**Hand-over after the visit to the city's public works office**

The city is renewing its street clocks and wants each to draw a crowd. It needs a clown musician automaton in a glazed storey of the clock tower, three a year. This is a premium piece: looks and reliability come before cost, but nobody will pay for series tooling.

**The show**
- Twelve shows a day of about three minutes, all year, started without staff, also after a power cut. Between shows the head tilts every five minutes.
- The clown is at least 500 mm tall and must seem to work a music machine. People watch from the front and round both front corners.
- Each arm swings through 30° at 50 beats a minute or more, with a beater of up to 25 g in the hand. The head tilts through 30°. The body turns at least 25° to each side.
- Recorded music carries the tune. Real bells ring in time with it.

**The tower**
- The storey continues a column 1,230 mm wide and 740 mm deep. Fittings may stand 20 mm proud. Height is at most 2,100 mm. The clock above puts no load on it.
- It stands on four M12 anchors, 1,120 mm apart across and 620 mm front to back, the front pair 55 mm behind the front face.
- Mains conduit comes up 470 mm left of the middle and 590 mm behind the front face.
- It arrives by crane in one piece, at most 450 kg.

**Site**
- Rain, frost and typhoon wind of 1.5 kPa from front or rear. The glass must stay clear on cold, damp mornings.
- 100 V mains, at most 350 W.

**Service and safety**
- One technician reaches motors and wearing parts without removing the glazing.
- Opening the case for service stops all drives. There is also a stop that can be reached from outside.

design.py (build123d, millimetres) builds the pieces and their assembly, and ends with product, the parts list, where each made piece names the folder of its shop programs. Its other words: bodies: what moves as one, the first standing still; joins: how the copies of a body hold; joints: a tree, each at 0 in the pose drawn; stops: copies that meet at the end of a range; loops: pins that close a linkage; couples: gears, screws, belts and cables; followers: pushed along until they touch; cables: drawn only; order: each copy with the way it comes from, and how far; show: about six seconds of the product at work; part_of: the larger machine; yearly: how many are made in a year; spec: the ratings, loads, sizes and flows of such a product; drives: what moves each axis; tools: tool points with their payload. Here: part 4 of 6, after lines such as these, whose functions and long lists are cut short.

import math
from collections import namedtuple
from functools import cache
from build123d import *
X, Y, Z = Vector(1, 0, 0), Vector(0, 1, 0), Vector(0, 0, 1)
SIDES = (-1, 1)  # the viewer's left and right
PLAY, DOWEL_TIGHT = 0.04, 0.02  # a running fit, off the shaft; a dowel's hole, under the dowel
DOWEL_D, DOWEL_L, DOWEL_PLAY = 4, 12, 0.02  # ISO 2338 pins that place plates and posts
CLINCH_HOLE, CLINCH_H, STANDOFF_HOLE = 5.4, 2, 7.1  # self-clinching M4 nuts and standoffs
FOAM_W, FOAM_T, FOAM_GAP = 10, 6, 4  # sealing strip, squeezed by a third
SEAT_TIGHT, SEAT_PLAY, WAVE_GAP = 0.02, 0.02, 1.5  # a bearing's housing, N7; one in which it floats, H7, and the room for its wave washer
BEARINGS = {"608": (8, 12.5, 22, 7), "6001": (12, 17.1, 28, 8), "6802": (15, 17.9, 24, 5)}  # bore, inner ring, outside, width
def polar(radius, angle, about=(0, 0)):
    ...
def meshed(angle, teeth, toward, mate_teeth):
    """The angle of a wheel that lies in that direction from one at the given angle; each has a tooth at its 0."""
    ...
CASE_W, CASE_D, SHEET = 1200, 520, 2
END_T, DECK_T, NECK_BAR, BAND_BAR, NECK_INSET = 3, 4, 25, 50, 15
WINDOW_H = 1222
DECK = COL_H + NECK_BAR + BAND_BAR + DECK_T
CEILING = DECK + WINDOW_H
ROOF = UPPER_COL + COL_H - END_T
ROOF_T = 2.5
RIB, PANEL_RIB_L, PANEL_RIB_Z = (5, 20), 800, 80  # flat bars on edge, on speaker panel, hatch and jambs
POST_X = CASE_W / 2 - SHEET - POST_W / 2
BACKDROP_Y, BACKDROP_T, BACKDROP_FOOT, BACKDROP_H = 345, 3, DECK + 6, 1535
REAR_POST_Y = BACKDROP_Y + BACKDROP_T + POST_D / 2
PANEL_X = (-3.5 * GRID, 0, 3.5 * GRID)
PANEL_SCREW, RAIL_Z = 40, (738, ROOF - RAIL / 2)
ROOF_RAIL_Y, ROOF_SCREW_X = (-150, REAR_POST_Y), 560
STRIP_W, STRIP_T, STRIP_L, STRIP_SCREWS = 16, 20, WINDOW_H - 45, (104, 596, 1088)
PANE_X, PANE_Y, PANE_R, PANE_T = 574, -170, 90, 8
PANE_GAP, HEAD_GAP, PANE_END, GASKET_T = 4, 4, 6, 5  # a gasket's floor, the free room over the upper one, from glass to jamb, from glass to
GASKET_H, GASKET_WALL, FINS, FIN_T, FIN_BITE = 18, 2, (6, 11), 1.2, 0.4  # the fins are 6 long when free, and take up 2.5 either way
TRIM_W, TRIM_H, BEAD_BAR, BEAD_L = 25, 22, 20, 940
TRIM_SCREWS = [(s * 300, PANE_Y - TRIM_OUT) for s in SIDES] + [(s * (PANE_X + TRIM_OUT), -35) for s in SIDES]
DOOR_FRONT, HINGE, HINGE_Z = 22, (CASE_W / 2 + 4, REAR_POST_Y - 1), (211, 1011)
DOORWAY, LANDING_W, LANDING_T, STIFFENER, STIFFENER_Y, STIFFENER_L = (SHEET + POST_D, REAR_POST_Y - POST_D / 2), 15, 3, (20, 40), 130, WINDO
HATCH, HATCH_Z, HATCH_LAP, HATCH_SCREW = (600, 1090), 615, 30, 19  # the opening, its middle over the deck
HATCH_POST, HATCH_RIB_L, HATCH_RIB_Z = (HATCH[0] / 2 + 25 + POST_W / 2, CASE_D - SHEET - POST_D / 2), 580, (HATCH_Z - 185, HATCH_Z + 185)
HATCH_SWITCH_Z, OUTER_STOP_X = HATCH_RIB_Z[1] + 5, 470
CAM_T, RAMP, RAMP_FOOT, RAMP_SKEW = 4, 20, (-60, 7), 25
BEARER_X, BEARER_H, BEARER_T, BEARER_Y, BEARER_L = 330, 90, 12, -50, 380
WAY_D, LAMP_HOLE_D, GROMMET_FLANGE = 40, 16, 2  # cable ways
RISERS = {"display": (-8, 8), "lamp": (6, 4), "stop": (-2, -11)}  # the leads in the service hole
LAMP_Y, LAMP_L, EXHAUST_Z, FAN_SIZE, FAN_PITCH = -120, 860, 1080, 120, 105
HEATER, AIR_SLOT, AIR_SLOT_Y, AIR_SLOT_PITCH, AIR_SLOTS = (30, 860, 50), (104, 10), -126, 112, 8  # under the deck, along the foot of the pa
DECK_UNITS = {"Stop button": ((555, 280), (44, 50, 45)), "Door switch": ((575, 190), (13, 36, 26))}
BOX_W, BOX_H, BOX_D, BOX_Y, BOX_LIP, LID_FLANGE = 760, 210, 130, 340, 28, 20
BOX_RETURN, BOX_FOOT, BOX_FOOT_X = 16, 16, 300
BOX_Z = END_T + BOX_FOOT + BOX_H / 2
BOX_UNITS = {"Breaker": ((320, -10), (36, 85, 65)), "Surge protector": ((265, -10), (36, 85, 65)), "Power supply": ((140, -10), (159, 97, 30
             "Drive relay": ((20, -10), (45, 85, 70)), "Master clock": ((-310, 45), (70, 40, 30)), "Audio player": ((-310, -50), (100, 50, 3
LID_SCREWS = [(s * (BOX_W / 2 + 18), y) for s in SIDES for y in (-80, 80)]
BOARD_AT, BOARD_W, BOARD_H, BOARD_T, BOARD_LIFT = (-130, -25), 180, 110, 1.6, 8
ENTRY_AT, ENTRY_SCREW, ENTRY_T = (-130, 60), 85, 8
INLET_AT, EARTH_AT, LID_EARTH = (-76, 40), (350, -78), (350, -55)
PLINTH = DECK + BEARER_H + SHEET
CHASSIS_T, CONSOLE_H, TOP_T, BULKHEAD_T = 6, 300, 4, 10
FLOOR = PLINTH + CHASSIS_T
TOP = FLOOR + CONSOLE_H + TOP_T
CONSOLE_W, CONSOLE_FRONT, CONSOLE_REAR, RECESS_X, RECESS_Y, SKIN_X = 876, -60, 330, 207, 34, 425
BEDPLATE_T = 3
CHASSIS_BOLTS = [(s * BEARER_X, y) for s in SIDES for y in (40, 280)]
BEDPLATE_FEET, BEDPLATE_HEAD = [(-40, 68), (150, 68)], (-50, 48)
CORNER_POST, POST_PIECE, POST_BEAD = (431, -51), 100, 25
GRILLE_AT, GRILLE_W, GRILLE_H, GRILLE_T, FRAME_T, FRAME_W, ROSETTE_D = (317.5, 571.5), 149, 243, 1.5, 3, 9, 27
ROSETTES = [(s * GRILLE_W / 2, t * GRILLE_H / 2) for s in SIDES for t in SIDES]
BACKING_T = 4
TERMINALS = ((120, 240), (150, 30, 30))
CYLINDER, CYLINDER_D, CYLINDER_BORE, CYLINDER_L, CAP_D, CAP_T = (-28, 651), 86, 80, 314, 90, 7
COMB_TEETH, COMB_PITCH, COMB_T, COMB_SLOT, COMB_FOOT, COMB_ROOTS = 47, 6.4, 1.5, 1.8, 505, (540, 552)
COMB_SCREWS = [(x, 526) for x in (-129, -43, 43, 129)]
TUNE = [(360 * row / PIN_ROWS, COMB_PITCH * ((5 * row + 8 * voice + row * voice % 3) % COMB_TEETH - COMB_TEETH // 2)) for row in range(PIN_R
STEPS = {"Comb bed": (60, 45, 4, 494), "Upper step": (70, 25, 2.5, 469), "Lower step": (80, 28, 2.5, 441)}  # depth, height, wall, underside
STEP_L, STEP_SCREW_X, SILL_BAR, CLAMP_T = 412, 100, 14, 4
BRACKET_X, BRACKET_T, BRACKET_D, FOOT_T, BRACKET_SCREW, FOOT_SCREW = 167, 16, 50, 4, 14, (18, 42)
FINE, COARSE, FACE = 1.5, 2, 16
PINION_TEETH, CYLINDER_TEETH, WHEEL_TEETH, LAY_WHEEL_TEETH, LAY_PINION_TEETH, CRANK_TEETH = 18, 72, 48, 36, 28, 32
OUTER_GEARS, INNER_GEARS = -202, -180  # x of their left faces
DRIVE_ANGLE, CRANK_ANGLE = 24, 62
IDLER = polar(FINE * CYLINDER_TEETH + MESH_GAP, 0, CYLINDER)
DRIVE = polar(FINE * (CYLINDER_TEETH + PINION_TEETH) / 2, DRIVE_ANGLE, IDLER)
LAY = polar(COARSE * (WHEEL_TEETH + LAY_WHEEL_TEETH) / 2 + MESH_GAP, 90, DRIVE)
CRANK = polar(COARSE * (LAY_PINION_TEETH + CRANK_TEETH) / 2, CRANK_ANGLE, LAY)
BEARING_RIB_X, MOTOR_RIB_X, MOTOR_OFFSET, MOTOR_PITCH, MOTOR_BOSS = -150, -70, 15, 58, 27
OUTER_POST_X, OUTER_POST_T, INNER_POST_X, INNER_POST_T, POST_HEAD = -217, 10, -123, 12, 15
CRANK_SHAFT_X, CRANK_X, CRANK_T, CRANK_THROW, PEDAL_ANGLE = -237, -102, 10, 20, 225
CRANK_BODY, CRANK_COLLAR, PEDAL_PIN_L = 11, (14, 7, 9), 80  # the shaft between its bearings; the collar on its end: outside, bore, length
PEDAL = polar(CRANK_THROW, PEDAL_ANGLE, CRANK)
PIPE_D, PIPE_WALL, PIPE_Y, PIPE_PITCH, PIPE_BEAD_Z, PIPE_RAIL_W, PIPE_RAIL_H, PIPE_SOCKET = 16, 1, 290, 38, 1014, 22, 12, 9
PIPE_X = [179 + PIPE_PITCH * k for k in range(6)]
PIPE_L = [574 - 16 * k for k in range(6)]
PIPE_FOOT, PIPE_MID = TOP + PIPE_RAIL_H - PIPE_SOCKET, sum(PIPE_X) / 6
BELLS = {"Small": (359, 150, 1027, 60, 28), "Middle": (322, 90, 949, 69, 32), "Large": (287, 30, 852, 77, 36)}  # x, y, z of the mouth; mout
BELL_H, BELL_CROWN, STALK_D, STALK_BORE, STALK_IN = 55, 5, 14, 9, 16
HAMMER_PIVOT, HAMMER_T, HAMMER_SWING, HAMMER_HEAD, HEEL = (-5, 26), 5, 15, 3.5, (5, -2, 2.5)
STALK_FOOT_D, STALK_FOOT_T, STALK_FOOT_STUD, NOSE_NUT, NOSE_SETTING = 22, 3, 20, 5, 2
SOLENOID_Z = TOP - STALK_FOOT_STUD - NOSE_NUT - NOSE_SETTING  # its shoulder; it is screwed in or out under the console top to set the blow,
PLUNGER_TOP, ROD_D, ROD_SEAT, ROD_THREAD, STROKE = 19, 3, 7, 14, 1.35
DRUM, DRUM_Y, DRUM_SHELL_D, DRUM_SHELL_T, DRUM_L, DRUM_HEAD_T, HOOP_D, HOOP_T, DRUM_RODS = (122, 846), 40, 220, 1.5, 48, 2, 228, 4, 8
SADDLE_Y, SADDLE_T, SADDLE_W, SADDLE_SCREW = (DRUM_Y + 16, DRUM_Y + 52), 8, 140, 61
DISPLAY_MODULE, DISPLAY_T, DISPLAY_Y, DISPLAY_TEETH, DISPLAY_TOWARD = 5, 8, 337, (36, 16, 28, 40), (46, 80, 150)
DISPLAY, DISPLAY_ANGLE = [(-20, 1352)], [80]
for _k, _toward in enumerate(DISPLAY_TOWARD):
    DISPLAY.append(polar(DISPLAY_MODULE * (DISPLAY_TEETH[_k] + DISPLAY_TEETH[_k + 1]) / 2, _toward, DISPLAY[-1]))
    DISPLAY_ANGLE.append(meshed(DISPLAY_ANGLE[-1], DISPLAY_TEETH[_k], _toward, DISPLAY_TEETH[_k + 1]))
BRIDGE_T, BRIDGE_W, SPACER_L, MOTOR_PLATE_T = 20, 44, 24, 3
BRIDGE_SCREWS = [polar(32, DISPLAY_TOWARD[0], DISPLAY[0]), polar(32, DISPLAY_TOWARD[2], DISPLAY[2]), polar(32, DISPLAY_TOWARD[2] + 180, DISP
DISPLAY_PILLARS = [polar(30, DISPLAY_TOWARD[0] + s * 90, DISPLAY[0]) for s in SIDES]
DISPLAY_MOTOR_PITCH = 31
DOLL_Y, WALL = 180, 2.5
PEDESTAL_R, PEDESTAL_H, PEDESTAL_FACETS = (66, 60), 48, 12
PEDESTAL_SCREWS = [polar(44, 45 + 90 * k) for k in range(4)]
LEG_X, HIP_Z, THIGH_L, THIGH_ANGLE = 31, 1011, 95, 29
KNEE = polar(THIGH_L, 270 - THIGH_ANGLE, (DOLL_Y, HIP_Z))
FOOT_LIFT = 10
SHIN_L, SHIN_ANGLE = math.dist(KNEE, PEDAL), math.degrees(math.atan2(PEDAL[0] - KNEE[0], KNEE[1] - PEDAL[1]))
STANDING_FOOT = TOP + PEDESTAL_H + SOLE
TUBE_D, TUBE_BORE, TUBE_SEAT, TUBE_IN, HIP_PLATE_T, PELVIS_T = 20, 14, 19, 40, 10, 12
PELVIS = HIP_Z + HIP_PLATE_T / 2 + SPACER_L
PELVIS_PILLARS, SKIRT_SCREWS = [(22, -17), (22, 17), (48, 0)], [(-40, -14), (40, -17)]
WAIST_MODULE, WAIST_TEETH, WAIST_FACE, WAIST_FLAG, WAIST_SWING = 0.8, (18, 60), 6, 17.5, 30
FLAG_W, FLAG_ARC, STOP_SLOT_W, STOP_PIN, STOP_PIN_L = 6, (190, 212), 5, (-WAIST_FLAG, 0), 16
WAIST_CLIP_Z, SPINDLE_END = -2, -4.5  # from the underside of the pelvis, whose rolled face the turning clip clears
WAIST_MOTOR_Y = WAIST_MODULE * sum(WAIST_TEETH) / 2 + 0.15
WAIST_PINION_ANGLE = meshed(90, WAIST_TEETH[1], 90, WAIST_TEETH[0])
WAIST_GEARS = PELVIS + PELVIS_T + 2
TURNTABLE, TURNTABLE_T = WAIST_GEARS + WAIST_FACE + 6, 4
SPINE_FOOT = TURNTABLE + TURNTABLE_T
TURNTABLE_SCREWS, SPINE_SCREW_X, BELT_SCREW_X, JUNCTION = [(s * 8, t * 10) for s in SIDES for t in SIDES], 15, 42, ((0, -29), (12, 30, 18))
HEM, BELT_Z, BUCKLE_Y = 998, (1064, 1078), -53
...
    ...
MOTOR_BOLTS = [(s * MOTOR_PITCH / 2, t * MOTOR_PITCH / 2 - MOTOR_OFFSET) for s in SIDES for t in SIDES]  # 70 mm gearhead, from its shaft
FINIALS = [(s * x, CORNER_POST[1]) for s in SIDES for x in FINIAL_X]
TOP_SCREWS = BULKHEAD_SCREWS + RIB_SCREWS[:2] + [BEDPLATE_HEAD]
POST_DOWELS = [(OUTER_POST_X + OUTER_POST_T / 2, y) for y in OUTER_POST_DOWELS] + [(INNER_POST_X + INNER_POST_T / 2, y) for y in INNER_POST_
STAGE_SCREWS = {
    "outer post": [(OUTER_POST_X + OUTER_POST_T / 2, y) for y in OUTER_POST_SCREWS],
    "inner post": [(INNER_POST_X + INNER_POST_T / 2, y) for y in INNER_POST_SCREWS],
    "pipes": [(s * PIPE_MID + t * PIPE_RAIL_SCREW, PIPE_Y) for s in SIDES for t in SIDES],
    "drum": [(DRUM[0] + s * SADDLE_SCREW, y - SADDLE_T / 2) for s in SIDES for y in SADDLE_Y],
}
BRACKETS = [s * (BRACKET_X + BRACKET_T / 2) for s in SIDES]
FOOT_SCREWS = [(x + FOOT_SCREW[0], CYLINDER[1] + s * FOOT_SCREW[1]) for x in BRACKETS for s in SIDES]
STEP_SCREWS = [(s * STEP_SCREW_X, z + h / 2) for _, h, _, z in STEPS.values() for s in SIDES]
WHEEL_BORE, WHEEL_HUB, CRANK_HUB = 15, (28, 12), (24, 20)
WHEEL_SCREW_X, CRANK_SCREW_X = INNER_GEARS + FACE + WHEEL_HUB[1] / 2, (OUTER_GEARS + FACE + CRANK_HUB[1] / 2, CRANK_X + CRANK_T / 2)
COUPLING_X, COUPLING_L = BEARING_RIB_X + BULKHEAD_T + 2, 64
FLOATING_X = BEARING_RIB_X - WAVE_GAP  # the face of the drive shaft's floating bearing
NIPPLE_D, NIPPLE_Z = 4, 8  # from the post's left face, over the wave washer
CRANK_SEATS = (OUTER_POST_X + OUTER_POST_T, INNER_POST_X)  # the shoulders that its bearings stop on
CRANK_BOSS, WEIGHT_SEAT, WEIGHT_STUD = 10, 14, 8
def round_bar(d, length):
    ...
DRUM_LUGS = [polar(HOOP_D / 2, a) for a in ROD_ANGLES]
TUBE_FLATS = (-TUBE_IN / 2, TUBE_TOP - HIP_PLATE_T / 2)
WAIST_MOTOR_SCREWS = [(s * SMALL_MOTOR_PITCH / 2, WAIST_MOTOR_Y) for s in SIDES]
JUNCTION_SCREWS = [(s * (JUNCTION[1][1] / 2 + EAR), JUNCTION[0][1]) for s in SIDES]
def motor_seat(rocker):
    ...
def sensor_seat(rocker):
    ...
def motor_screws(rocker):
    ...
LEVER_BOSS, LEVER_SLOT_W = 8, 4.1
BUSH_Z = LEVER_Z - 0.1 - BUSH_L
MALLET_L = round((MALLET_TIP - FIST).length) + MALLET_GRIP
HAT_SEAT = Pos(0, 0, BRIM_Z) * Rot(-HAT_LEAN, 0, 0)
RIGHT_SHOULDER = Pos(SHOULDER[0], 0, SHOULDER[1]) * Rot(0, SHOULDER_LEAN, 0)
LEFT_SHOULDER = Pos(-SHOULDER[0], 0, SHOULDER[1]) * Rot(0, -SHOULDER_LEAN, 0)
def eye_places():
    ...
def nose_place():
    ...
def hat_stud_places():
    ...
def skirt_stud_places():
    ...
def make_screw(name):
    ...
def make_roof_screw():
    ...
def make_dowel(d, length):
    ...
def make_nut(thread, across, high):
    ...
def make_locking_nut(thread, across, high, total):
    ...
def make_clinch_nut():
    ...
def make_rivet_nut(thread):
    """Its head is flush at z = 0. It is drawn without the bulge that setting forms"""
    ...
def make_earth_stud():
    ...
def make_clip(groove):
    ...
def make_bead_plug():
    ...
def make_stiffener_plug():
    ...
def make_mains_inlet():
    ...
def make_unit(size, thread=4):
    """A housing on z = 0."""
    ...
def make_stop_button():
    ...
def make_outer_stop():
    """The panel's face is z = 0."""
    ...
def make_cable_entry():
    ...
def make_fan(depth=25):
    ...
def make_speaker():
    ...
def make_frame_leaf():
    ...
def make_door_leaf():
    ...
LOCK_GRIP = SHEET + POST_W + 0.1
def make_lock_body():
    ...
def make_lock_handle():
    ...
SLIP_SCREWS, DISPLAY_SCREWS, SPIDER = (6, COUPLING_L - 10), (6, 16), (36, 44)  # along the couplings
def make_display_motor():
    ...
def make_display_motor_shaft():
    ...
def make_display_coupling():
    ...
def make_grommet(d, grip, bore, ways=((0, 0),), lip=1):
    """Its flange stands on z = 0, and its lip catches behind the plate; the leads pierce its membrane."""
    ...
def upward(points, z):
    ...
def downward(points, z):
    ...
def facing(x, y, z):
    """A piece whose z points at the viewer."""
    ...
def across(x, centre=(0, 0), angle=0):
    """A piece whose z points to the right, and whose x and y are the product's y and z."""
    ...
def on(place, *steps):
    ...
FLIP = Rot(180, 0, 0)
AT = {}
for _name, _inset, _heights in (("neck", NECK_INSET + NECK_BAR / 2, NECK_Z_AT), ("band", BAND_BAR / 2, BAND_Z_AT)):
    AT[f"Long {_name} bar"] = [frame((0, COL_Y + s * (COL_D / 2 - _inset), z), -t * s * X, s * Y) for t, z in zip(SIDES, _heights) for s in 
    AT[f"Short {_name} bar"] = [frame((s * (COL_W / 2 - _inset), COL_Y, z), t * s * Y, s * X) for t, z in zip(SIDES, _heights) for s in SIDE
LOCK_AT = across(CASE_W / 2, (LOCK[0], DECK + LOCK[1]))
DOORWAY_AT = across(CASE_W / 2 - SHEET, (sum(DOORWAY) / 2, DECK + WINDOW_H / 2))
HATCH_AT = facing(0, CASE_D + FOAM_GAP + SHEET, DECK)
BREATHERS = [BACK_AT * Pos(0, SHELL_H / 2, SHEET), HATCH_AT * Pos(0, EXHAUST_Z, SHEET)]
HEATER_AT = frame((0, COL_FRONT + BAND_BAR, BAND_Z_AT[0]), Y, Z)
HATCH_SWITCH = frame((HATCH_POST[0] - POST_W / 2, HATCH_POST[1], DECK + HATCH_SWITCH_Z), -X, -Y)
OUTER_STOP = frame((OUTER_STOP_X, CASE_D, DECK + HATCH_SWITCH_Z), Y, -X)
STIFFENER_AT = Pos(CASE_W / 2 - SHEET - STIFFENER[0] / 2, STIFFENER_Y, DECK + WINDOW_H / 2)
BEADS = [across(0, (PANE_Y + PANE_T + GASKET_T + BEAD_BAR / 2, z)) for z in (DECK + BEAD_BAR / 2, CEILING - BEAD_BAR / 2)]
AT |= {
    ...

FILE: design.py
    "Hatch post": [frame((s * HATCH_POST[0], HATCH_POST[1], DECK), Z, s * X) for s in SIDES],
    "Backdrop rail": [across(0, (REAR_POST_Y, RAIL_Z[0]))],
    "Roof rail": [across(0, (y, RAIL_Z[1])) for y in ROOF_RAIL_Y],
    "Roof": [Pos(0, 0, ROOF)],
    "Lifting boss": upward(ROOF_SCREWS, ROOF),
    "Roof screw": upward(ROOF_SCREWS, ROOF + ROOF_T),
    "Frame nut": [facing(s * POST_X, SHEET, DECK + z) for s in SIDES for z in STRIP_SCREWS] + [facing(x, BACKDROP_Y + BACKDROP_T, z) for z in RAIL_Z for x in PANEL_SCREW_X]
    + [HEATER_AT * Pos(0, x, 0) for x in HEATER_SCREW_X],
    "Bearer": [across(s * BEARER_X - BEARER_T / 2, (BEARER_Y, DECK)) for s in SIDES],
    "Glazing bead": BEADS,

    "Bead plug": [at * end * Pos(0, 0, BEAD_L / 2) for at in BEADS for end in (FLIP, Pos())],
    "Left wall": [across(-CASE_W / 2, (0, DECK))],
    "Rear wall": [Pos(0, 0, DECK)],
    "Hatch standoff": [frame((x, CASE_D - SHEET, DECK + z), Y) for x, z in HATCH_SCREWS],
    "Rear hatch": [HATCH_AT],
    "Hatch rib": [across(0, (CASE_D + FOAM_GAP - RIB[1] / 2, DECK + z), 90) for z in HATCH_RIB_Z],
    "Hatch seal": [HATCH_AT * Pos(0, HATCH_Z, SHEET)],
    "Hatch screw": on(HATCH_AT, *downward(HATCH_SCREWS, 0)),
    "Fan": BREATHERS[:1],
    "Exhaust filter": BREATHERS[1:],
    "Fan screw": [at * Pos(x, y, -SHEET) * FLIP for at in BREATHERS for x, y in FAN_SCREWS],
    "Door landing": [DOORWAY_AT * Pos(0, 0, -FOAM_GAP - LANDING_T)],
    "Door seal": [DOORWAY_AT * Pos(0, 0, -FOAM_T)],
    "Door stiffener": [STIFFENER_AT],
    "Stiffener plug": [STIFFENER_AT * end * Pos(0, 0, STIFFENER_L / 2) for end in (FLIP, Pos())],
    "Door": [across(CASE_W / 2 - SHEET, (0, DECK))],
    "Frame leaf": [Pos(*HINGE, DECK + z) for z in HINGE_Z],
    "Door leaf": [Pos(*HINGE, DECK + z) for z in HINGE_Z],
    "Lock body": [LOCK_AT],
    "Lock handle": [LOCK_AT],
    "Lock nut": [LOCK_AT * Pos(0, 0, -SHEET) * FLIP],
    "Lock cam": [LOCK_AT * Pos(0, 0, -LOCK_GRIP - CAM_T)],
    "Cam screw": [LOCK_AT * Pos(0, 0, -LOCK_GRIP - CAM_T) * FLIP],
    "Door magnet": [frame((CASE_W / 2 - SHEET, DECK_UNITS["Door switch"][0][1], DECK + 22), -X), Pos(HATCH_RIB_L / 2 - 7, CASE_D - 7, DECK + HATCH_RIB_Z[1] + RIB[0] / 2)],
    "Left jamb": [Pos(0, 0, DECK)],
    "Right jamb": [Pos(0, 0, DECK)],
    "Jamb bead": [Pos(s * (PANE_X - PANE_T - GASKET_T - RIB[0] / 2), -RIB[1] / 2, DECK + WINDOW_H / 2) for s in SIDES],
    "Side strip": [frame((s * (PANE_X + GASKET_T + STRIP_W / 2), -STRIP_T / 2, DECK + WINDOW_H / 2), Z, s * X) for s in SIDES],
    "Strip screw": [facing(s * POST_X, -STRIP_T, DECK + z) for s in SIDES for z in STRIP_SCREWS],
    "Pane": [Pos(0, 0, DECK + PANE_GAP)],
    "Pane gasket": [Pos(0, 0, DECK), Pos(0, 0, CEILING - HEAD_GAP) * Rot(0, 180, 0)],
    "Pane seal": [Pos(s * (PANE_X - PANE_T / 2), -PANE_END, DECK + GASKET_H) for s in SIDES],
    "Trim": [Pos(0, 0, DECK), Pos(0, 0, CEILING) * Rot(0, 180, 0)],
    "Trim screw": upward(TRIM_SCREWS, DECK + TRIM_H) + downward(TRIM_SCREWS, CEILING - TRIM_H),
    "Lamp bar": [frame((0, LAMP_Y, CEILING), -Z, Y)],
    "Lamp screw": downward(LAMP_SCREWS, CEILING - 3),
    "Heater": [HEATER_AT],
    "Heater screw": [HEATER_AT * Pos(0, x, 3) for x in HEATER_SCREW_X],
    "Stop button": upward([DECK_UNITS["Stop button"][0]], DECK),
    "Outer stop": [OUTER_STOP],
    "Stop nut": [OUTER_STOP * Pos(0, 0, -SHEET) * FLIP],
    "Door switch": upward([DECK_UNITS["Door switch"][0]], DECK) + [HATCH_SWITCH],
    "Deck screw": upward(DECK_SCREWS, DECK + 3),
    "Switch screw": upward(SWITCH_SCREWS, DECK + 3) + [HATCH_SWITCH * Pos(0, z - HATCH_SWITCH_Z, 3) for _, z in HATCH_SWITCH_SCREWS],
}

# Control box
BOX = frame((0, BOX_Y, BOX_Z), Y, -X)
ENTRY = BOX * frame((ENTRY_AT[0], BOX_H / 2, ENTRY_AT[1]), Y, X)
LID = BOX * Pos(0, 0, BOX_D + FOAM_GAP)
EARTH_STUDS = [BOX * Pos(*EARTH_AT, 0), LID * Pos(*LID_EARTH, SHEET) * FLIP]
AT |= {
    "Control box": [BOX],
    "Box foot": [frame((s * BOX_FOOT_X, BOX_Y + 5, END_T + BOX_FOOT / 2), Y, X) for s in SIDES],
    **{name: on(BOX, *upward([unit[0]], SHEET)) for name, unit in BOX_UNITS.items()},
    "Unit screw": on(BOX, *upward(UNIT_SCREWS, SHEET + 3)),
    "Box nut": on(BOX, *downward(UNIT_SCREWS, 0)),
    "Earth stud": EARTH_STUDS,
    "Earth nut": [at * Pos(0, 0, SHEET) for at in EARTH_STUDS],
    "Standoff": on(BOX, *upward(BOARD_STANDOFFS, 0)),
    "Sequencer board": [BOX * Pos(*BOARD_AT, BOARD_LIFT)],
    "Board screw": on(BOX, *upward(BOARD_STANDOFFS, BOARD_LIFT + BOARD_T)),
    "Mains inlet": [BOX * frame((BOX_W / 2, *INLET_AT), X)],
    "Inlet nut": [BOX * frame((BOX_W / 2 - SHEET, *INLET_AT), -X)],
    "Cable entry": [ENTRY],
    "Entry screw": on(ENTRY, *downward([(s * ENTRY_SCREW, 0) for s in SIDES], -SHEET)),
    "Lid standoff": on(BOX, *upward(LID_SCREWS, BOX_D - SHEET)),
    "Lid seal": [LID * Pos(0, 0, -FOAM_T)],
    "Box lid": [LID],
    "Lid screw": on(LID, *upward(LID_SCREWS, SHEET)),
}

# Backdrop and display gears
DISPLAY_GEARS = ("Pierced gear", "Small gear", "Plain gear", "Top gear")
DISPLAY_COUPLING = frame((DISPLAY[0][0], BRIDGE_BACK + 3, DISPLAY[0][1]), Y, Z)
MOTOR_PLATE = facing(DISPLAY[0][0], BRIDGE_BACK + SPACER_L + MOTOR_PLATE_T, DISPLAY[0][1]) * Rot(0, 0, DISPLAY_TOWARD[0] + 90)
AT |= {
    "Centre panel": [facing(PANEL_X[1], BACKDROP_Y + BACKDROP_T, BACKDROP_FOOT)],
    "Left panel": [facing(PANEL_X[0], BACKDROP_Y + BACKDROP_T, BACKDROP_FOOT)],
    "Side panel": [facing(PANEL_X[2], BACKDROP_Y + BACKDROP_T, BACKDROP_FOOT)],
    "Panel screw": [facing(x, BACKDROP_Y, z) for x in PANEL_SCREW_X for z in RAIL_Z],
    "Gear bridge": [facing(0, BRIDGE_BACK, 0)],
    "Bridge screw": [facing(x, BACKDROP_Y, z) for x, z in BRIDGE_SCREWS],
    **{name: [facing(x, DISPLAY_Y, z) * Rot(0, 0, angle)] for name, (x, z), angle in zip(DISPLAY_GEARS, DISPLAY, DISPLAY_ANGLE)},
    "Display arbor": [frame((x, DISPLAY_Y - DISPLAY_T, z), Y, Z) for x, z in DISPLAY],
    "Display bearing": [facing(x, BRIDGE_BACK - k * BEARINGS["608"][3], z) for k in (1, 0) for x, z in DISPLAY],
    "Arbor clip": [frame((x, BRIDGE_BACK, z), Y, X) for x, z in DISPLAY],
    "Display coupling": [DISPLAY_COUPLING],
    "Display set screw": [DISPLAY_COUPLING * frame((r - FLAT + 6, 0, z), X) for r, z in zip((4, 3), DISPLAY_SCREWS)],
    "Motor plate": [MOTOR_PLATE],
    "Display motor": [MOTOR_PLATE],
    "Display motor shaft": [frame(MOTOR_PLATE.position, -Y, Z)],
    "Display motor screw": on(MOTOR_PLATE, *[Pos(s * DISPLAY_MOTOR_PITCH / 2, 0, MOTOR_PLATE_T) for s in SIDES]),
    "Motor plate screw": [frame((x, BRIDGE_BACK + SPACER_L + MOTOR_PLATE_T, z), Y) for x, z in DISPLAY_PILLARS],
}

# Console
GRILLES = [facing(s * GRILLE_AT[0], CONSOLE_FRONT, GRILLE_AT[1]) for s in SIDES]
AT |= {
    "Plinth": [Pos(0, 0, PLINTH)],
    "Chassis": [Pos(0, 0, PLINTH)],
    "Chassis bolt": upward(CHASSIS_BOLTS, FLOOR),
    "Chassis screw": downward(CHASSIS_SCREWS, PLINTH),
    "Dowel pin": upward(CHASSIS_DOWELS, PLINTH) + upward(POST_DOWELS, TOP - TOP_T),
    "Left bulkhead": [across(-RECESS_X - BULKHEAD_T)],
    "Right bulkhead": [across(RECESS_X)],
    "Bearing rib": [across(BEARING_RIB_X)],
    "Motor rib": [across(MOTOR_RIB_X)],
    "Left skin": [Pos(0, 0, FLOOR)],
    "Right skin": [Pos(0, 0, FLOOR)],
    "Skin screw": upward(FLANGE_SCREWS, FLOOR + SHEET),
    "Grille": GRILLES,
    "Grille frame": [at * Pos(0, 0, GRILLE_T) for at in GRILLES],
    "Rosette": [at * Pos(x, y, GRILLE_T + FRAME_T) for at in GRILLES for x, y in ROSETTES],
    "Grille backing": [at * Pos(0, 0, -SHEET - BACKING_T) for at in GRILLES],
    "Corner post": [at for z in range(0, CONSOLE_H, POST_PIECE) for at in upward(CORNER_POSTS, FLOOR + z)],
    "Finial": upward(FINIALS + CORNER_POSTS, TOP),
    "Finial nut": downward(FINIALS, TOP - TOP_T),
    "Console top": [Pos(0, 0, TOP - TOP_T)],
    "Top screw": upward(TOP_SCREWS, TOP),
    "Stage screw": downward(sum(STAGE_SCREWS.values(), []), TOP - TOP_T),
    "Terminal block": upward([TERMINALS[0]], FLOOR),
    "Terminal screw": upward(ears(TERMINALS), FLOOR + 3),
}

# Music movement and gear train
PINION_ANGLE = 90
IDLER_ANGLE = meshed(PINION_ANGLE, PINION_TEETH, DRIVE_ANGLE + 180, CYLINDER_TEETH)
BARREL = across(0, CYLINDER)
COMB_Y = RECESS_Y - STEPS["Comb bed"][0]
MAIN_MOTOR = frame((MOTOR_RIB_X + BULKHEAD_T, *DRIVE), -X, -Y)
CRANK_AT = across(CRANK_X, CRANK)
COUPLING = ("Slip coupling", "Coupling spider", "Coupling hub")
AT |= {
    "Bedplate": [Pos(0, 0, FLOOR)],
    "Bedplate screw": upward(BEDPLATE_FEET, FLOOR + BEDPLATE_T),
    **{name: [across(0, (RECESS_Y - depth / 2, low + high / 2))] for name, (depth, high, _, low) in STEPS.items()},
    "Step screw": [frame((x, RECESS_Y + BEDPLATE_T, z), Y) for x, z in STEP_SCREWS],
    "Step nut": [frame((x, RECESS_Y, z), Y) for x, z in STEP_SCREWS],
    "Bedplate nut": downward([BEDPLATE_HEAD], TOP - TOP_T - BEDPLATE_T),
    "Comb nut": [facing(x, COMB_Y, z) for x, z in COMB_SCREWS],
    "Foot nut": [frame((x, RECESS_Y + BEDPLATE_T, z), Y) for x, z in FOOT_SCREWS],
    "Recess sill": [across(0, (CONSOLE_FRONT + SILL_BAR / 2, FLOOR + SILL_BAR / 2))],
    "Comb": [facing(0, COMB_Y, 0)],
    "Comb clamp": [facing(0, COMB_Y - COMB_T, 0)],
    "Comb screw": [facing(x, COMB_Y - COMB_T - CLAMP_T, z) for x, z in COMB_SCREWS],
    "Cylinder bracket": [frame((s * (BRACKET_X + BRACKET_T), *CYLINDER), -s * X, Y) for s in SIDES],
    "Bracket foot": [facing(x, RECESS_Y, CYLINDER[1]) for x in BRACKETS],
    "Bracket screw": [frame((x, RECESS_Y, CYLINDER[1] + s * BRACKET_SCREW), Y) for x in BRACKETS for s in SIDES],
    "Foot screw": [facing(x, RECESS_Y - FOOT_T, z) for x, z in FOOT_SCREWS],
    "Cylinder bearing": [frame((s * BRACKET_X, *CYLINDER), s * X) for s in SIDES],
    "Cylinder": [BARREL],
    "Cylinder axle": [BARREL],
    "Cylinder cap": [frame((s * CYLINDER_L / 2, *CYLINDER), s * X) for s in SIDES],
    "Cylinder pin": [BARREL * frame((*polar(CYLINDER_BORE / 2, a), z), (*polar(1, a), 0)) for a, z in TUNE],
    "Cylinder gear": [across(OUTER_GEARS, CYLINDER, meshed(IDLER_ANGLE, CYLINDER_TEETH, 180, CYLINDER_TEETH))],
    "Idler": [across(OUTER_GEARS, IDLER, IDLER_ANGLE)],
    "Idler stud": [across(-RECESS_X, IDLER)],
    "Gear bush": [across(OUTER_GEARS, IDLER), across(OUTER_GEARS, LAY), across(INNER_GEARS, LAY)],
    "Stud clip": [across(OUTER_GEARS + FACE + 0.2, IDLER, 270), across(INNER_GEARS + FACE + 0.2, LAY, 270)],
    "Drive shaft": [across(0, DRIVE, PINION_ANGLE)],
    "Drive wheel": [across(INNER_GEARS, DRIVE, 90)],
    "Drive bearing": [frame((-RECESS_X, *DRIVE), -X), frame((FLOATING_X, *DRIVE), X)],
    "Drive washer": [frame((BEARING_RIB_X + BEARINGS["6001"][3], *DRIVE), -X)],
    **{name: [across(COUPLING_X, DRIVE, 90)] for name in COUPLING},
    "Slip set screw": [Pos(COUPLING_X + x, DRIVE[0], DRIVE[1] + 5 - FLAT + 10) for x in SLIP_SCREWS],
    "Main motor": [MAIN_MOTOR],
    "Main motor shaft": [frame(MAIN_MOTOR.position, -X, Z)],
    "Main motor screw": on(MAIN_MOTOR, *upward(MOTOR_BOLTS, BULKHEAD_T)),
    "Outer post": [across(OUTER_POST_X)],
    "Inner post": [across(INNER_POST_X)],
    "Lay stud": [across(-RECESS_X, LAY)],
    "Lay nut": [frame((OUTER_POST_X, *LAY), -X, Y)],
    "Oil nipple": [Pos(INNER_POST_X + NIPPLE_Z, CRANK[0], CRANK[1] + POST_HEAD)],
    "Lay wheel": [across(INNER_GEARS, LAY, meshed(90, WHEEL_TEETH, 90, LAY_WHEEL_TEETH))],
    "Lay pinion": [across(OUTER_GEARS, LAY, meshed(90, CRANK_TEETH, CRANK_ANGLE + 180, LAY_PINION_TEETH))],
    "Crank gear": [across(OUTER_GEARS, CRANK, 90)],
    "Crank bearing": [frame((x, *CRANK), s * X) for s, x in zip(SIDES, CRANK_SEATS)],
    "Crank washer": [frame((INNER_POST_X + BEARINGS["608"][3] + WAVE_GAP, *CRANK), -X)],
    "Crank shaft": [across(0, CRANK, 90)],
    "Crank collar": [across(CRANK_SHAFT_X, CRANK)],
    "Crank sleeve": [across(INNER_POST_X + BEARINGS["608"][3], CRANK)],
    "Crank": [CRANK_AT],
    "Crank weight": [CRANK_AT * frame((0, -WEIGHT_SEAT, CRANK_T / 2), -Y)],
    "Pedal pin": [across(CRANK_X, PEDAL)],
    "Hub set screw": [Pos(WHEEL_SCREW_X, DRIVE[0], DRIVE[1] + WHEEL_BORE / 2 - FLAT + 8), Pos(CRANK_SCREW_X[0], CRANK[0], CRANK[1] + CRANK_BODY / 2 - FLAT + 8)],
    "Crank set screw": [Pos(CRANK_SCREW_X[1], CRANK[0], CRANK[1] + 4 - FLAT + 6)],
}

# Pipes, bells and drum
PIPES = [f"{n} pipe" for n in ("First", "Second", "Third", "Fourth", "Fifth", "Sixth")]
BELL_SETS = [(size, k, Pos(s * x, y, 0), z) for size, (x, y, z, *_) in BELLS.items() for k, s in enumerate(SIDES)]
DRUM_AT = facing(DRUM[0], DRUM_Y + DRUM_L + 2 * (HOOP_T + DRUM_HEAD_T), DRUM[1])
AT |= {
    **{name: [frame((s * x, PIPE_Y, PIPE_FOOT), Z, s * X) for s in SIDES] for name, x in zip(PIPES, PIPE_X)},
    "Pipe cap": [Pos(s * x, PIPE_Y, PIPE_FOOT + length) for s in SIDES for x, length in zip(PIPE_X, PIPE_L)],
    "Pipe bead": [across(s * (x + PIPE_PITCH / 2), (PIPE_Y, PIPE_BEAD_Z)) for s in SIDES for x in PIPE_X[:-1]],
    "Pipe rail": [Pos(s * PIPE_MID, PIPE_Y, TOP) for s in SIDES],
    "Stalk foot": [at * Pos(0, 0, TOP) for *_, at, _ in BELL_SETS],
    "Stalk nut": [at * Pos(0, 0, TOP - TOP_T) * FLIP for *_, at, _ in BELL_SETS],
    "Solenoid nut": [at * Pos(0, 0, TOP - STALK_FOOT_STUD) * FLIP for *_, at, _ in BELL_SETS],
    "Solenoid": [at * Pos(0, 0, SOLENOID_Z) for *_, at, _ in BELL_SETS],
    "Plunger": [at * Pos(0, 0, SOLENOID_Z) for *_, at, _ in BELL_SETS],
    "Rod nut": [at * Pos(0, 0, SOLENOID_Z + PLUNGER_TOP) for *_, at, _ in BELL_SETS],
    "Bell plug": [at * Pos(0, 0, z) for *_, at, z in BELL_SETS],
    "Hammer pin": [at * across(-6, (HAMMER_PIVOT[0], z + HAMMER_PIVOT[1])) for *_, at, z in BELL_SETS],
    "Crown nut": [at * Pos(0, 0, z + BELL_H) for *_, at, z in BELL_SETS],
    "Rear hoop": [DRUM_AT],
    "Drum head": on(DRUM_AT, Pos(0, 0, HOOP_T), Pos(0, 0, HOOP_T + DRUM_HEAD_T + DRUM_L)),
    "Drum shell": [DRUM_AT * Pos(0, 0, HOOP_T + DRUM_HEAD_T)],
    "Front hoop": [facing(DRUM[0], DRUM_Y + HOOP_T, DRUM[1])],
    "Tension rod": [facing(DRUM[0] + x, DRUM_Y, DRUM[1] + z) for x, z in DRUM_LUGS],
    "Drum saddle": [facing(DRUM[0], y, DRUM[1]) for y in SADDLE_Y],
}
for _size, _, _at, _z in BELL_SETS:
    for _part, _step in (("bell", Pos(0, 0, _z)), ("stalk", Pos(0, 0, TOP + STALK_FOOT_T)), ("rod", Pos(0, 0, SOLENOID_Z + PLUNGER_TOP - ROD_SEAT)), ("hammer", across(-HAMMER_T / 2, (HAMMER_PIVOT[0], _z + HAMMER_PIVOT[1])))):
        AT.setdefault(f"{_size} {_part}", []).append(_at * _step)

# Doll. The three rocker units are the left arm's, the right arm's and the head's
DOLL = Pos(0, DOLL_Y, 0)
THIGH_AT = Pos(-LEG_X, DOLL_Y, HIP_Z) * Rot(-THIGH_ANGLE, 0, 0)
SHIN_AT = Pos(-LEG_X, *KNEE) * Rot(SHIN_ANGLE, 0, 0)
SHOE_AT, STANDING = SHIN_AT * Pos(0, 0, -SHIN_L), Pos(LEG_X, DOLL_Y, STANDING_FOOT)
WAIST_MOTOR = DOLL * Pos(0, WAIST_MOTOR_Y, PELVIS + PELVIS_T - MOTOR_WEB)
CHEEK = RIGHT_SHOULDER * across(-CHEEK_IN)
UNITS = [DOLL * Rot(0, 0, 180) * CHEEK, DOLL * CHEEK, DOLL * frame((0, ARMATURE_T / 2, NECK_Z), Y, -X)]
ROCKERS = list(zip(UNITS, (ARM_ROCKER, ARM_ROCKER, HEAD_ROCKER)))


def crank_angle(rocker):
    return 270 + math.degrees(math.asin(rocker.centres * math.sin(math.radians(rocker.pose)) / rocker.throw)) + rocker.pose


LEVERS = [at * Rot(0, 0, r.stagger + r.pose) * Pos(0, 0, LEVER_Z) for at, r in ROCKERS]
CRANKS = [at * motor_seat(r) * Rot(0, 0, crank_angle(r)) * Pos(0, 0, 1) for at, r in ROCKERS]
MOTORS = [at * motor_seat(r) * Pos(0, 0, -MOTOR_WEB) for at, r in ROCKERS]
ARMS = [DOLL * LEFT_SHOULDER * Rot(-ARM_POSE, 0, 0), DOLL * RIGHT_SHOULDER * Rot(ARM_POSE, 0, 0)]
MALLETS = [at * frame((s * FIST.X, FIST.Y, FIST.Z), (s * MALLET_WAY.X, MALLET_WAY.Y, MALLET_WAY.Z)) * Pos(0, 0, -MALLET_GRIP) for s, at in zip(SIDES, ARMS)]
HEAD_AT = DOLL * Pos(0, 0, NECK_Z) * Rot(0, HEAD_POSE, 0)
BUCKLE_AT = DOLL * facing(0, BUCKLE_Y, sum(BELT_Z) / 2)
AT |= {
    "Pedestal": [DOLL * Pos(0, 0, TOP)],
    "Pedestal screw": on(DOLL, *downward(PEDESTAL_SCREWS, TOP - TOP_T)),
    "Support tube": [Pos(LEG_X, DOLL_Y, TOP + PEDESTAL_H)],
    "Pedestal set screw": [frame((LEG_X + TUBE_SEAT / 2 - FLAT + 16, DOLL_Y, TOP + PEDESTAL_H + TUBE_FLATS[0]), X)],
    "Hip set screw": [frame((LEG_X, DOLL_Y + TUBE_SEAT / 2 - FLAT + 12, HIP_Z), Y)],
    "Standing shoe": [STANDING],
    "Standing leg": [STANDING],
    "Hip plate": [DOLL * Pos(0, 0, HIP_Z - HIP_PLATE_T / 2)],
    "Spacer": on(DOLL, *upward(PELVIS_PILLARS, PELVIS - SPACER_L)) + [frame((x, BRIDGE_BACK, z), Y) for x, z in DISPLAY_PILLARS],
    "Pelvis screw": on(DOLL, *downward(PELVIS_PILLARS, HIP_Z - HIP_PLATE_T / 2)),
    "Pelvis": [DOLL * Pos(0, 0, PELVIS)],
    "Hip screw": [frame((-50, DOLL_Y, HIP_Z), -X)],
    "Thigh": [THIGH_AT],
    "Shin": [SHIN_AT],
    "Knee pin": [across(-LEG_X - 20, KNEE)],
    "Pedal shoe": [SHOE_AT],
    "Bobble": [SHOE_AT * Rot(-FOOT_LIFT, 0, 0) * Pos(*BOBBLE), STANDING * Pos(*BOBBLE)],
    "Doll bush": [at * Pos(0, 0, BUSH_Z) for at in UNITS],
    "Leg bush": [across(-49.9, (DOLL_Y, HIP_Z)), across(-0.1 - BUSH_L, (DOLL_Y, HIP_Z))],
    "Pedal ball": [across(-LEG_X, PEDAL)],
    "Pedal ring": [across(-LEG_X, PEDAL)],
    "Waist bearing": [DOLL * Pos(0, 0, PELVIS + PELVIS_T - k * BEARINGS["6802"][3]) for k in (2, 1)],
    "Waist spindle": [DOLL * Pos(0, 0, PELVIS)],
    "Waist clip": [DOLL * Pos(0, 0, PELVIS + WAIST_CLIP_Z)],
    "Waist gear": [DOLL * Pos(0, 0, WAIST_GEARS) * Rot(0, 0, 90)],
    "Stop pin": [DOLL * Pos(*STOP_PIN, WAIST_GEARS + WAIST_FACE - 1 - STOP_PIN_L)],
    "Waist pinion": [DOLL * Pos(0, WAIST_MOTOR_Y, WAIST_GEARS) * Rot(0, 0, WAIST_PINION_ANGLE)],
    "Waist motor": [WAIST_MOTOR],
    "Waist motor shaft": [WAIST_MOTOR * Rot(0, 0, 270)],
    "Pinion set screw": [DOLL * frame((0, WAIST_MOTOR_Y + 2 - FLAT + 5, WAIST_GEARS + WAIST_FACE / 2), Y)],
    "Small motor screw": [at * Pos(p) for at, r in ROCKERS for p in motor_screws(r)] + on(DOLL, *upward(WAIST_MOTOR_SCREWS, PELVIS + PELVIS_T)),
    "Home sensor": [at * Pos(*sensor_seat(r), LEVER_Z - 1 - SENSOR_L) for at, r in ROCKERS] + [DOLL * Pos(0, -WAIST_FLAG, WAIST_GEARS - 1 - SENSOR_L), across(OUTER_GEARS - 1 - SENSOR_L, HOME_SENSOR)],
    "Sensor nut": [at * Pos(*sensor_seat(r), -ARMATURE_T) * FLIP for at, r in ROCKERS] + [DOLL * Pos(0, -WAIST_FLAG, PELVIS) * FLIP, across(-RECESS_X - BULKHEAD_T, HOME_SENSOR) * FLIP],
    "Skirt": [DOLL],
    "Skirt screw": on(DOLL, *upward(SKIRT_SCREWS, PELVIS + PELVIS_T + 4)),
    "Turntable": [DOLL * Pos(0, 0, TURNTABLE)],
    "Waist liner": [DOLL * Pos(0, 0, TURNTABLE)],
    "Stage grommet": downward([(LEG_X, DOLL_Y)], TOP - TOP_T),
    "Turntable screw": on(DOLL, *upward(TURNTABLE_SCREWS, SPINE_FOOT)),
    "Spine": [UNITS[2]],

    "Spine screw": on(DOLL, *downward([(s * SPINE_SCREW_X, 0) for s in SIDES], TURNTABLE)),
    "Junction block": [DOLL * Pos(*JUNCTION[0], SPINE_FOOT) * Rot(0, 0, 90)],
    "Belt": [DOLL],
    "Belt screw": on(DOLL, *upward([(s * BELT_SCREW_X, 0) for s in SIDES] + JUNCTION_SCREWS, SPINE_FOOT + 3)),
    "Buckle": [BUCKLE_AT],
    "Buckle stone": [BUCKLE_AT * Pos(0, 0, 2)],
    "Cheek": UNITS[:2],
    "Cheek screw": [at * Pos(0, y, 0) for at in UNITS[:2] for y in CHEEK_SCREW_Y],
    "Arm motor": MOTORS[:2],
    "Head motor": MOTORS[2:],
    "Arm motor shaft": [at * Pos(0, 0, -1 - MOTOR_WEB) for at in CRANKS[:2]],
    "Head motor shaft": [at * Pos(0, 0, -1 - MOTOR_WEB) for at in CRANKS[2:]],
    "Arm crank": CRANKS[:2],
    "Neck crank": CRANKS[2:],
    "Crank pin": [at * Pos(r.throw, 0, 0) for at, (_, r) in zip(CRANKS, ROCKERS)],
    "Motor set screw": [at * frame((-9.5, 0, LEVER_T / 2), -X) for at in CRANKS],
    "Arm lever": LEVERS[:2],
    "Neck lever": LEVERS[2:],
    "Lever set screw": [at * frame((LEVER_BOSS - sunk, 0, LEVER_T / 2), X) for at, sunk in zip(LEVERS, (FLAT, FLAT, PLAY / 2))],
    "Shoulder shaft": [at * Rot(0, 0, ARM_ROCKER.stagger + ARM_POSE) for at in UNITS[:2]],
    "Neck shaft": UNITS[2:],
    "Tunic front": [DOLL],
    "Tunic back": [DOLL],
    "Tunic screw": [DOLL * frame((x, 6, z), Y) for x, z, _ in TUNIC_SCREWS],
    "Collar": [DOLL],
    "Left arm": ARMS[:1],
    "Right arm": ARMS[1:],
    "Left glove": ARMS[:1],
    "Right glove": ARMS[1:],
    "Arm screw": [at * frame((s * (ARM_SCREW - CHEEK_IN), 10, 0), Y) for s, at in zip(SIDES, ARMS)],
    "Mallet stick": MALLETS,
    "Mallet head": [at * Pos(0, 0, MALLET_L) for at in MALLETS],
    "Head": [HEAD_AT],
    "Head screw": [LEVERS[2] * frame((s * HEAD_SCREW_X, HEAD_DECK + 4, LEVER_T / 2), Y) for s in SIDES],
    "Hat": [HEAD_AT * HAT_SEAT],
    "Hat screw": [HEAD_AT * frame((0, *HAT_SCREW), Y)],
    "Left hair": [HEAD_AT],
    "Right hair": [HEAD_AT],
    "Nose": [HEAD_AT * nose_place()],
    "Eye": on(HEAD_AT, *eye_places()),
    "Hat stone": on(HEAD_AT * HAT_SEAT, *hat_stud_places()),
    "Skirt stone": on(DOLL, *skirt_stud_places()),
}

SCREWS = {
    "ISO7380 M3x6": ["Board screw", "Belt screw", "Switch screw"],
    "ISO7380 M4x6": ["Skin screw"],
    "ISO7380 M4x8": ["Back screw", "Cover screw", "Hatch screw", "Lamp screw", "Deck screw", "Unit screw", "Cam screw", "Lid screw", "Terminal screw", "Bedplate screw", "Entry screw"],
    "ISO7380 M4x12": ["Fan screw", "Speaker screw"],
    "ISO7380 M5x12": ["Bridge screw"],
    "ISO7380 M5x16": ["Heater screw", "Panel screw", "Step screw"],
    "ISO7380 M5x35": ["Strip screw"],
    "ISO7380 M8x25": ["Comb screw"],
    "ISO4762 M2.5x20": ["Arm screw"],
    "ISO4762 M3x8": ["Turntable screw"],
    "ISO4762 M3x10": ["Skirt screw", "Head screw"],
    "ISO4762 M4x35": ["Motor plate screw"],
    "ISO4762 M4x45": ["Pelvis screw"],
    "ISO4762 M4x60": ["Tension rod"],
    "ISO4762 M5x16": ["Foot screw"],
    "ISO4762 M5x20": ["Main motor screw"],
    "ISO4762 M6x16": ["Chassis bolt", "Pedestal screw"],
    "ISO10642 M2.5x8": ["Small motor screw"],
    "ISO10642 M3x8": ["Display motor screw"],
    "ISO10642 M3x10": ["Spine screw"],
    "ISO10642 M3x12": ["Cheek screw"],
    "ISO10642 M4x12": ["Chassis screw", "Top screw", "Stage screw", "Bracket screw"],
    "ISO10642 M5x30": ["Trim screw"],
    "ISO4026 M3x5": ["Lever set screw", "Pinion set screw"],
    "ISO4026 M3x8": ["Motor set screw"],
    "ISO4026 M4x6": ["Crank set screw", "Display set screw"],
    "ISO4026 M6x10": ["Slip set screw"],
    "ISO4026 M4x8": ["Hub set screw"],
    "ISO4026 M4x12": ["Hip set screw"],
    "ISO4026 M5x16": ["Pedestal set screw"],
}
SCREW_SIZE = {name: size for size, names in SCREWS.items() for name in names}
BEARING_SIZE = {"Display": "608", "Crank": "608", "Cylinder": "6001", "Drive": "6001", "Waist": "6802"}
for _name in BEARING_SIZE:
    AT[f"{_name} outer ring"] = AT[f"{_name} inner ring"] = AT.pop(f"{_name} bearing")


def placed(name, piece):
    return [at * piece for at in AT[name]]


if __name__ == "__main__":
    assembly = Compound(children=[
        *placed("Long neck bar", make_long_neck_bar()),  # Long neck bar
        *placed("Short neck bar", make_short_neck_bar()),  # Short neck bar
        *placed("Long band bar", make_long_band_bar()),  # Long band bar
        *placed("Short band bar", make_short_band_bar()),  # Short band bar
        AT["Base plate"][0] * make_base_plate(),  # Base plate-1
        *placed("Anchor pad", make_anchor_pad()),  # Anchor pad
        AT["Column shell"][0] * make_column_shell(),  # Column shell-1
        AT["Upper shell"][0] * make_upper_shell(),  # Upper shell-1
        *placed("Anchor cover", make_anchor_cover()),  # Anchor cover
        *placed("Cover seal", make_cover_seal()),  # Cover seal
        *placed("Cover standoff", tube(STANDOFF_HOLE, 4, SHEET + FOAM_GAP)),  # Cover standoff
        *placed("Cover screw", make_screw(SCREW_SIZE["Cover screw"])),  # Cover screw
        AT["Back landing"][0] * make_back_landing(),  # Back landing-1
        AT["Back seal"][0] * make_back_seal(),  # Back seal-1
        *placed("Panel rib", make_panel_rib()),  # Panel rib
        AT["Column back"][0] * make_column_back(),  # Column back-1
        AT["Speaker panel"][0] * make_speaker_panel(),  # Speaker panel-1
        *placed("Speaker", make_speaker()),  # Speaker
        *placed("Speaker screw", make_screw(SCREW_SIZE["Speaker screw"])),  # Speaker screw
        *placed("Speaker nut", make_locking_nut(4, 7, 3.2, 5)),  # Speaker nut
        AT["Trunk grommet"][0] * make_grommet(WAY_D, DECK_T, 10),  # Trunk grommet-1
        AT["Service grommet"][0] * make_grommet(WAY_D, DECK_T, 4, RISERS.values()),  # Service grommet-1
        AT["Chassis grommet"][0] * make_grommet(WAY_D, CHASSIS_T, 24),  # Chassis grommet-1
        AT["Lamp grommet"][0] * make_grommet(LAMP_HOLE_D, DECK_T, 4),  # Lamp grommet-1
        *placed("Back standoff", tube(STANDOFF_HOLE, 4, SHEET + FOAM_GAP)),  # Back standoff
        *placed("Back screw", make_screw(SCREW_SIZE["Back screw"])),  # Back screw
        *placed("Cap plate", make_cap_plate()),  # Cap plate
        AT["Deck"][0] * make_deck(),  # Deck-1
        AT["Ceiling"][0] * make_ceiling(),  # Ceiling-1
        *placed("Front post", make_front_post()),  # Front post
        *placed("Rear post", make_rear_post()),  # Rear post
        *placed("Hatch post", make_hatch_post()),  # Hatch post
        AT["Backdrop rail"][0] * make_backdrop_rail(),  # Backdrop rail-1
        *placed("Roof rail", make_roof_rail()),  # Roof rail
        AT["Roof"][0] * make_roof(),  # Roof-1
        *placed("Lifting boss", make_lifting_boss()),  # Lifting boss
        *placed("Roof screw", make_roof_screw()),  # Roof screw
        *placed("Frame nut", make_rivet_nut(5)),  # Frame nut
        *placed("Bearer", make_bearer()),  # Bearer
        *placed("Glazing bead", make_glazing_bead()),  # Glazing bead
        *placed("Bead plug", make_bead_plug()),  # Bead plug
        AT["Left wall"][0] * make_left_wall(),  # Left wall-1
        AT["Rear wall"][0] * make_rear_wall(),  # Rear wall-1
        *placed("Hatch standoff", tube(STANDOFF_HOLE, 4, SHEET + FOAM_GAP)),  # Hatch standoff
        AT["Rear hatch"][0] * make_rear_hatch(),  # Rear hatch-1
        *placed("Hatch rib", make_hatch_rib()),  # Hatch rib
        AT["Hatch seal"][0] * make_hatch_seal(),  # Hatch seal-1
        *placed("Hatch screw", make_screw(SCREW_SIZE["Hatch screw"])),  # Hatch screw
        AT["Fan"][0] * make_fan(),  # Fan-1
        AT["Exhaust filter"][0] * make_fan(15),  # Exhaust filter-1
        *placed("Fan screw", make_screw(SCREW_SIZE["Fan screw"])),  # Fan screw
        AT["Door landing"][0] * make_door_landing(),  # Door landing-1
        AT["Door seal"][0] * make_door_seal(),  # Door seal-1
        AT["Door stiffener"][0] * make_door_stiffener(),  # Door stiffener-1
        *placed("Stiffener plug", make_stiffener_plug()),  # Stiffener plug
        AT["Door"][0] * make_door(),  # Door-1
        *placed("Frame leaf", make_frame_leaf()),  # Frame leaf
        *placed("Door leaf", make_door_leaf()),  # Door leaf
        AT["Lock body"][0] * make_lock_body(),  # Lock body-1
        AT["Lock handle"][0] * make_lock_handle(),  # Lock handle-1
        AT["Lock nut"][0] * make_nut(16, 24, 8),  # Lock nut-1
        AT["Lock cam"][0] * make_lock_cam(),  # Lock cam-1
        AT["Cam screw"][0] * make_screw(SCREW_SIZE["Cam screw"]),  # Cam screw-1
        *placed("Door magnet", round_bar(12, 5)),  # Door magnet
        AT["Left jamb"][0] * make_left_jamb(),  # Left jamb-1
        AT["Right jamb"][0] * make_right_jamb(),  # Right jamb-1
        *placed("Jamb bead", make_jamb_bead()),  # Jamb bead
        *placed("Side strip", make_side_strip()),  # Side strip
        *placed("Strip screw", make_screw(SCREW_SIZE["Strip screw"])),  # Strip screw
        AT["Pane"][0] * make_pane(),  # Pane-1
        *placed("Pane gasket", make_pane_gasket()),  # Pane gasket
        *placed("Pane seal", make_pane_seal()),  # Pane seal
        *placed("Trim", make_trim()),  # Trim
        *placed("Trim screw", make_screw(SCREW_SIZE["Trim screw"])),  # Trim screw
        AT["Lamp bar"][0] * make_unit((24, LAMP_L, 15)),  # Lamp bar-1
        *placed("Lamp screw", make_screw(SCREW_SIZE["Lamp screw"])),  # Lamp screw
        AT["Heater"][0] * make_unit(HEATER, 5),  # Heater-1
        *placed("Heater screw", make_screw(SCREW_SIZE["Heater screw"])),  # Heater screw
        AT["Stop button"][0] * make_stop_button(),  # Stop button-1
        AT["Outer stop"][0] * make_outer_stop(),  # Outer stop-1
        AT["Stop nut"][0] * make_nut(22, 27, 6),  # Stop nut-1
        *placed("Door switch", make_unit(DECK_UNITS["Door switch"][1], 3)),  # Door switch
        *placed("Deck screw", make_screw(SCREW_SIZE["Deck screw"])),  # Deck screw
        *placed("Switch screw", make_screw(SCREW_SIZE["Switch screw"])),  # Switch screw
        AT["Control box"][0] * make_control_box(),  # Control box-1
        *placed("Box foot", make_box_foot()),  # Box foot
        AT["Breaker"][0] * make_unit(BOX_UNITS["Breaker"][1]),  # Breaker-1
        AT["Surge protector"][0] * make_unit(BOX_UNITS["Surge protector"][1]),  # Surge protector-1
        AT["Power supply"][0] * make_unit(BOX_UNITS["Power supply"][1]),  # Power supply-1
        AT["Drive relay"][0] * make_unit(BOX_UNITS["Drive relay"][1]),  # Drive relay-1
        AT["Master clock"][0] * make_unit(BOX_UNITS["Master clock"][1]),  # Master clock-1
        AT["Audio player"][0] * make_unit(BOX_UNITS["Audio player"][1]),  # Audio player-1
        *placed("Unit screw", make_screw(SCREW_SIZE["Unit screw"])),  # Unit screw
        *placed("Box nut", make_clinch_nut()),  # Box nut
        *placed("Earth stud", make_earth_stud()),  # Earth stud
        *placed("Earth nut", make_locking_nut(4, 7, 3.2, 5)),  # Earth nut
        *placed("Standoff", tube(4.2, 3, BOARD_LIFT)),  # Standoff
        AT["Sequencer board"][0] * make_sequencer_board(),  # Sequencer board-1
        *placed("Board screw", make_screw(SCREW_SIZE["Board screw"])),  # Board screw
        AT["Mains inlet"][0] * make_mains_inlet(),  # Mains inlet-1
        AT["Inlet nut"][0] * make_nut(16, 24, 8),  # Inlet nut-1
        AT["Cable entry"][0] * make_cable_entry(),  # Cable entry-1
        *placed("Entry screw", make_screw(SCREW_SIZE["Entry screw"])),  # Entry screw
        *placed("Lid standoff", tube(STANDOFF_HOLE, 4, SHEET + FOAM_GAP)),  # Lid standoff
        AT["Lid seal"][0] * make_lid_seal(),  # Lid seal-1
        AT["Box lid"][0] * make_box_lid(),  # Box lid-1
        *placed("Lid screw", make_screw(SCREW_SIZE["Lid screw"])),  # Lid screw
        AT["Centre panel"][0] * make_centre_panel(),  # Centre panel-1
        AT["Left panel"][0] * make_left_panel(),  # Left panel-1
        AT["Side panel"][0] * make_side_panel(),  # Side panel-1
        *placed("Panel screw", make_screw(SCREW_SIZE["Panel screw"])),  # Panel screw
        AT["Gear bridge"][0] * make_gear_bridge(),  # Gear bridge-1
        *placed("Bridge screw", make_screw(SCREW_SIZE["Bridge screw"])),  # Bridge screw
        AT["Pierced gear"][0] * make_pierced_gear(),  # Pierced gear-1
        AT["Small gear"][0] * make_small_gear(),  # Small gear-1
        AT["Plain gear"][0] * make_plain_gear(),  # Plain gear-1
        AT["Top gear"][0] * make_top_gear(),  # Top gear-1
        *placed("Display arbor", make_display_arbor()),  # Display arbor
        *placed("Arbor clip", make_clip(6)),  # Arbor clip
        AT["Display coupling"][0] * make_display_coupling(),  # Display coupling-1
        *placed("Display set screw", make_screw(SCREW_SIZE["Display set screw"])),  # Display set screw
        AT["Motor plate"][0] * make_motor_plate(),  # Motor plate-1
        AT["Display motor"][0] * make_display_motor(),  # Display motor-1
        AT["Display motor shaft"][0] * make_display_motor_shaft(),  # Display motor shaft-1
        *placed("Display motor screw", make_screw(SCREW_SIZE["Display motor screw"])),  # Display motor screw
        *placed("Motor plate screw", make_screw(SCREW_SIZE["Motor plate screw"])),  # Motor plate screw
        AT["Plinth"][0] * make_plinth(),  # Plinth-1
        AT["Chassis"][0] * make_chassis(),  # Chassis-1
        *placed("Chassis bolt", make_screw(SCREW_SIZE["Chassis bolt"])),  # Chassis bolt
        *placed("Chassis screw", make_screw(SCREW_SIZE["Chassis screw"])),  # Chassis screw
        *placed("Dowel pin", make_dowel(DOWEL_D, DOWEL_L)),  # Dowel pin
        AT["Left bulkhead"][0] * make_left_bulkhead(),  # Left bulkhead-1
        AT["Right bulkhead"][0] * make_right_bulkhead(),  # Right bulkhead-1
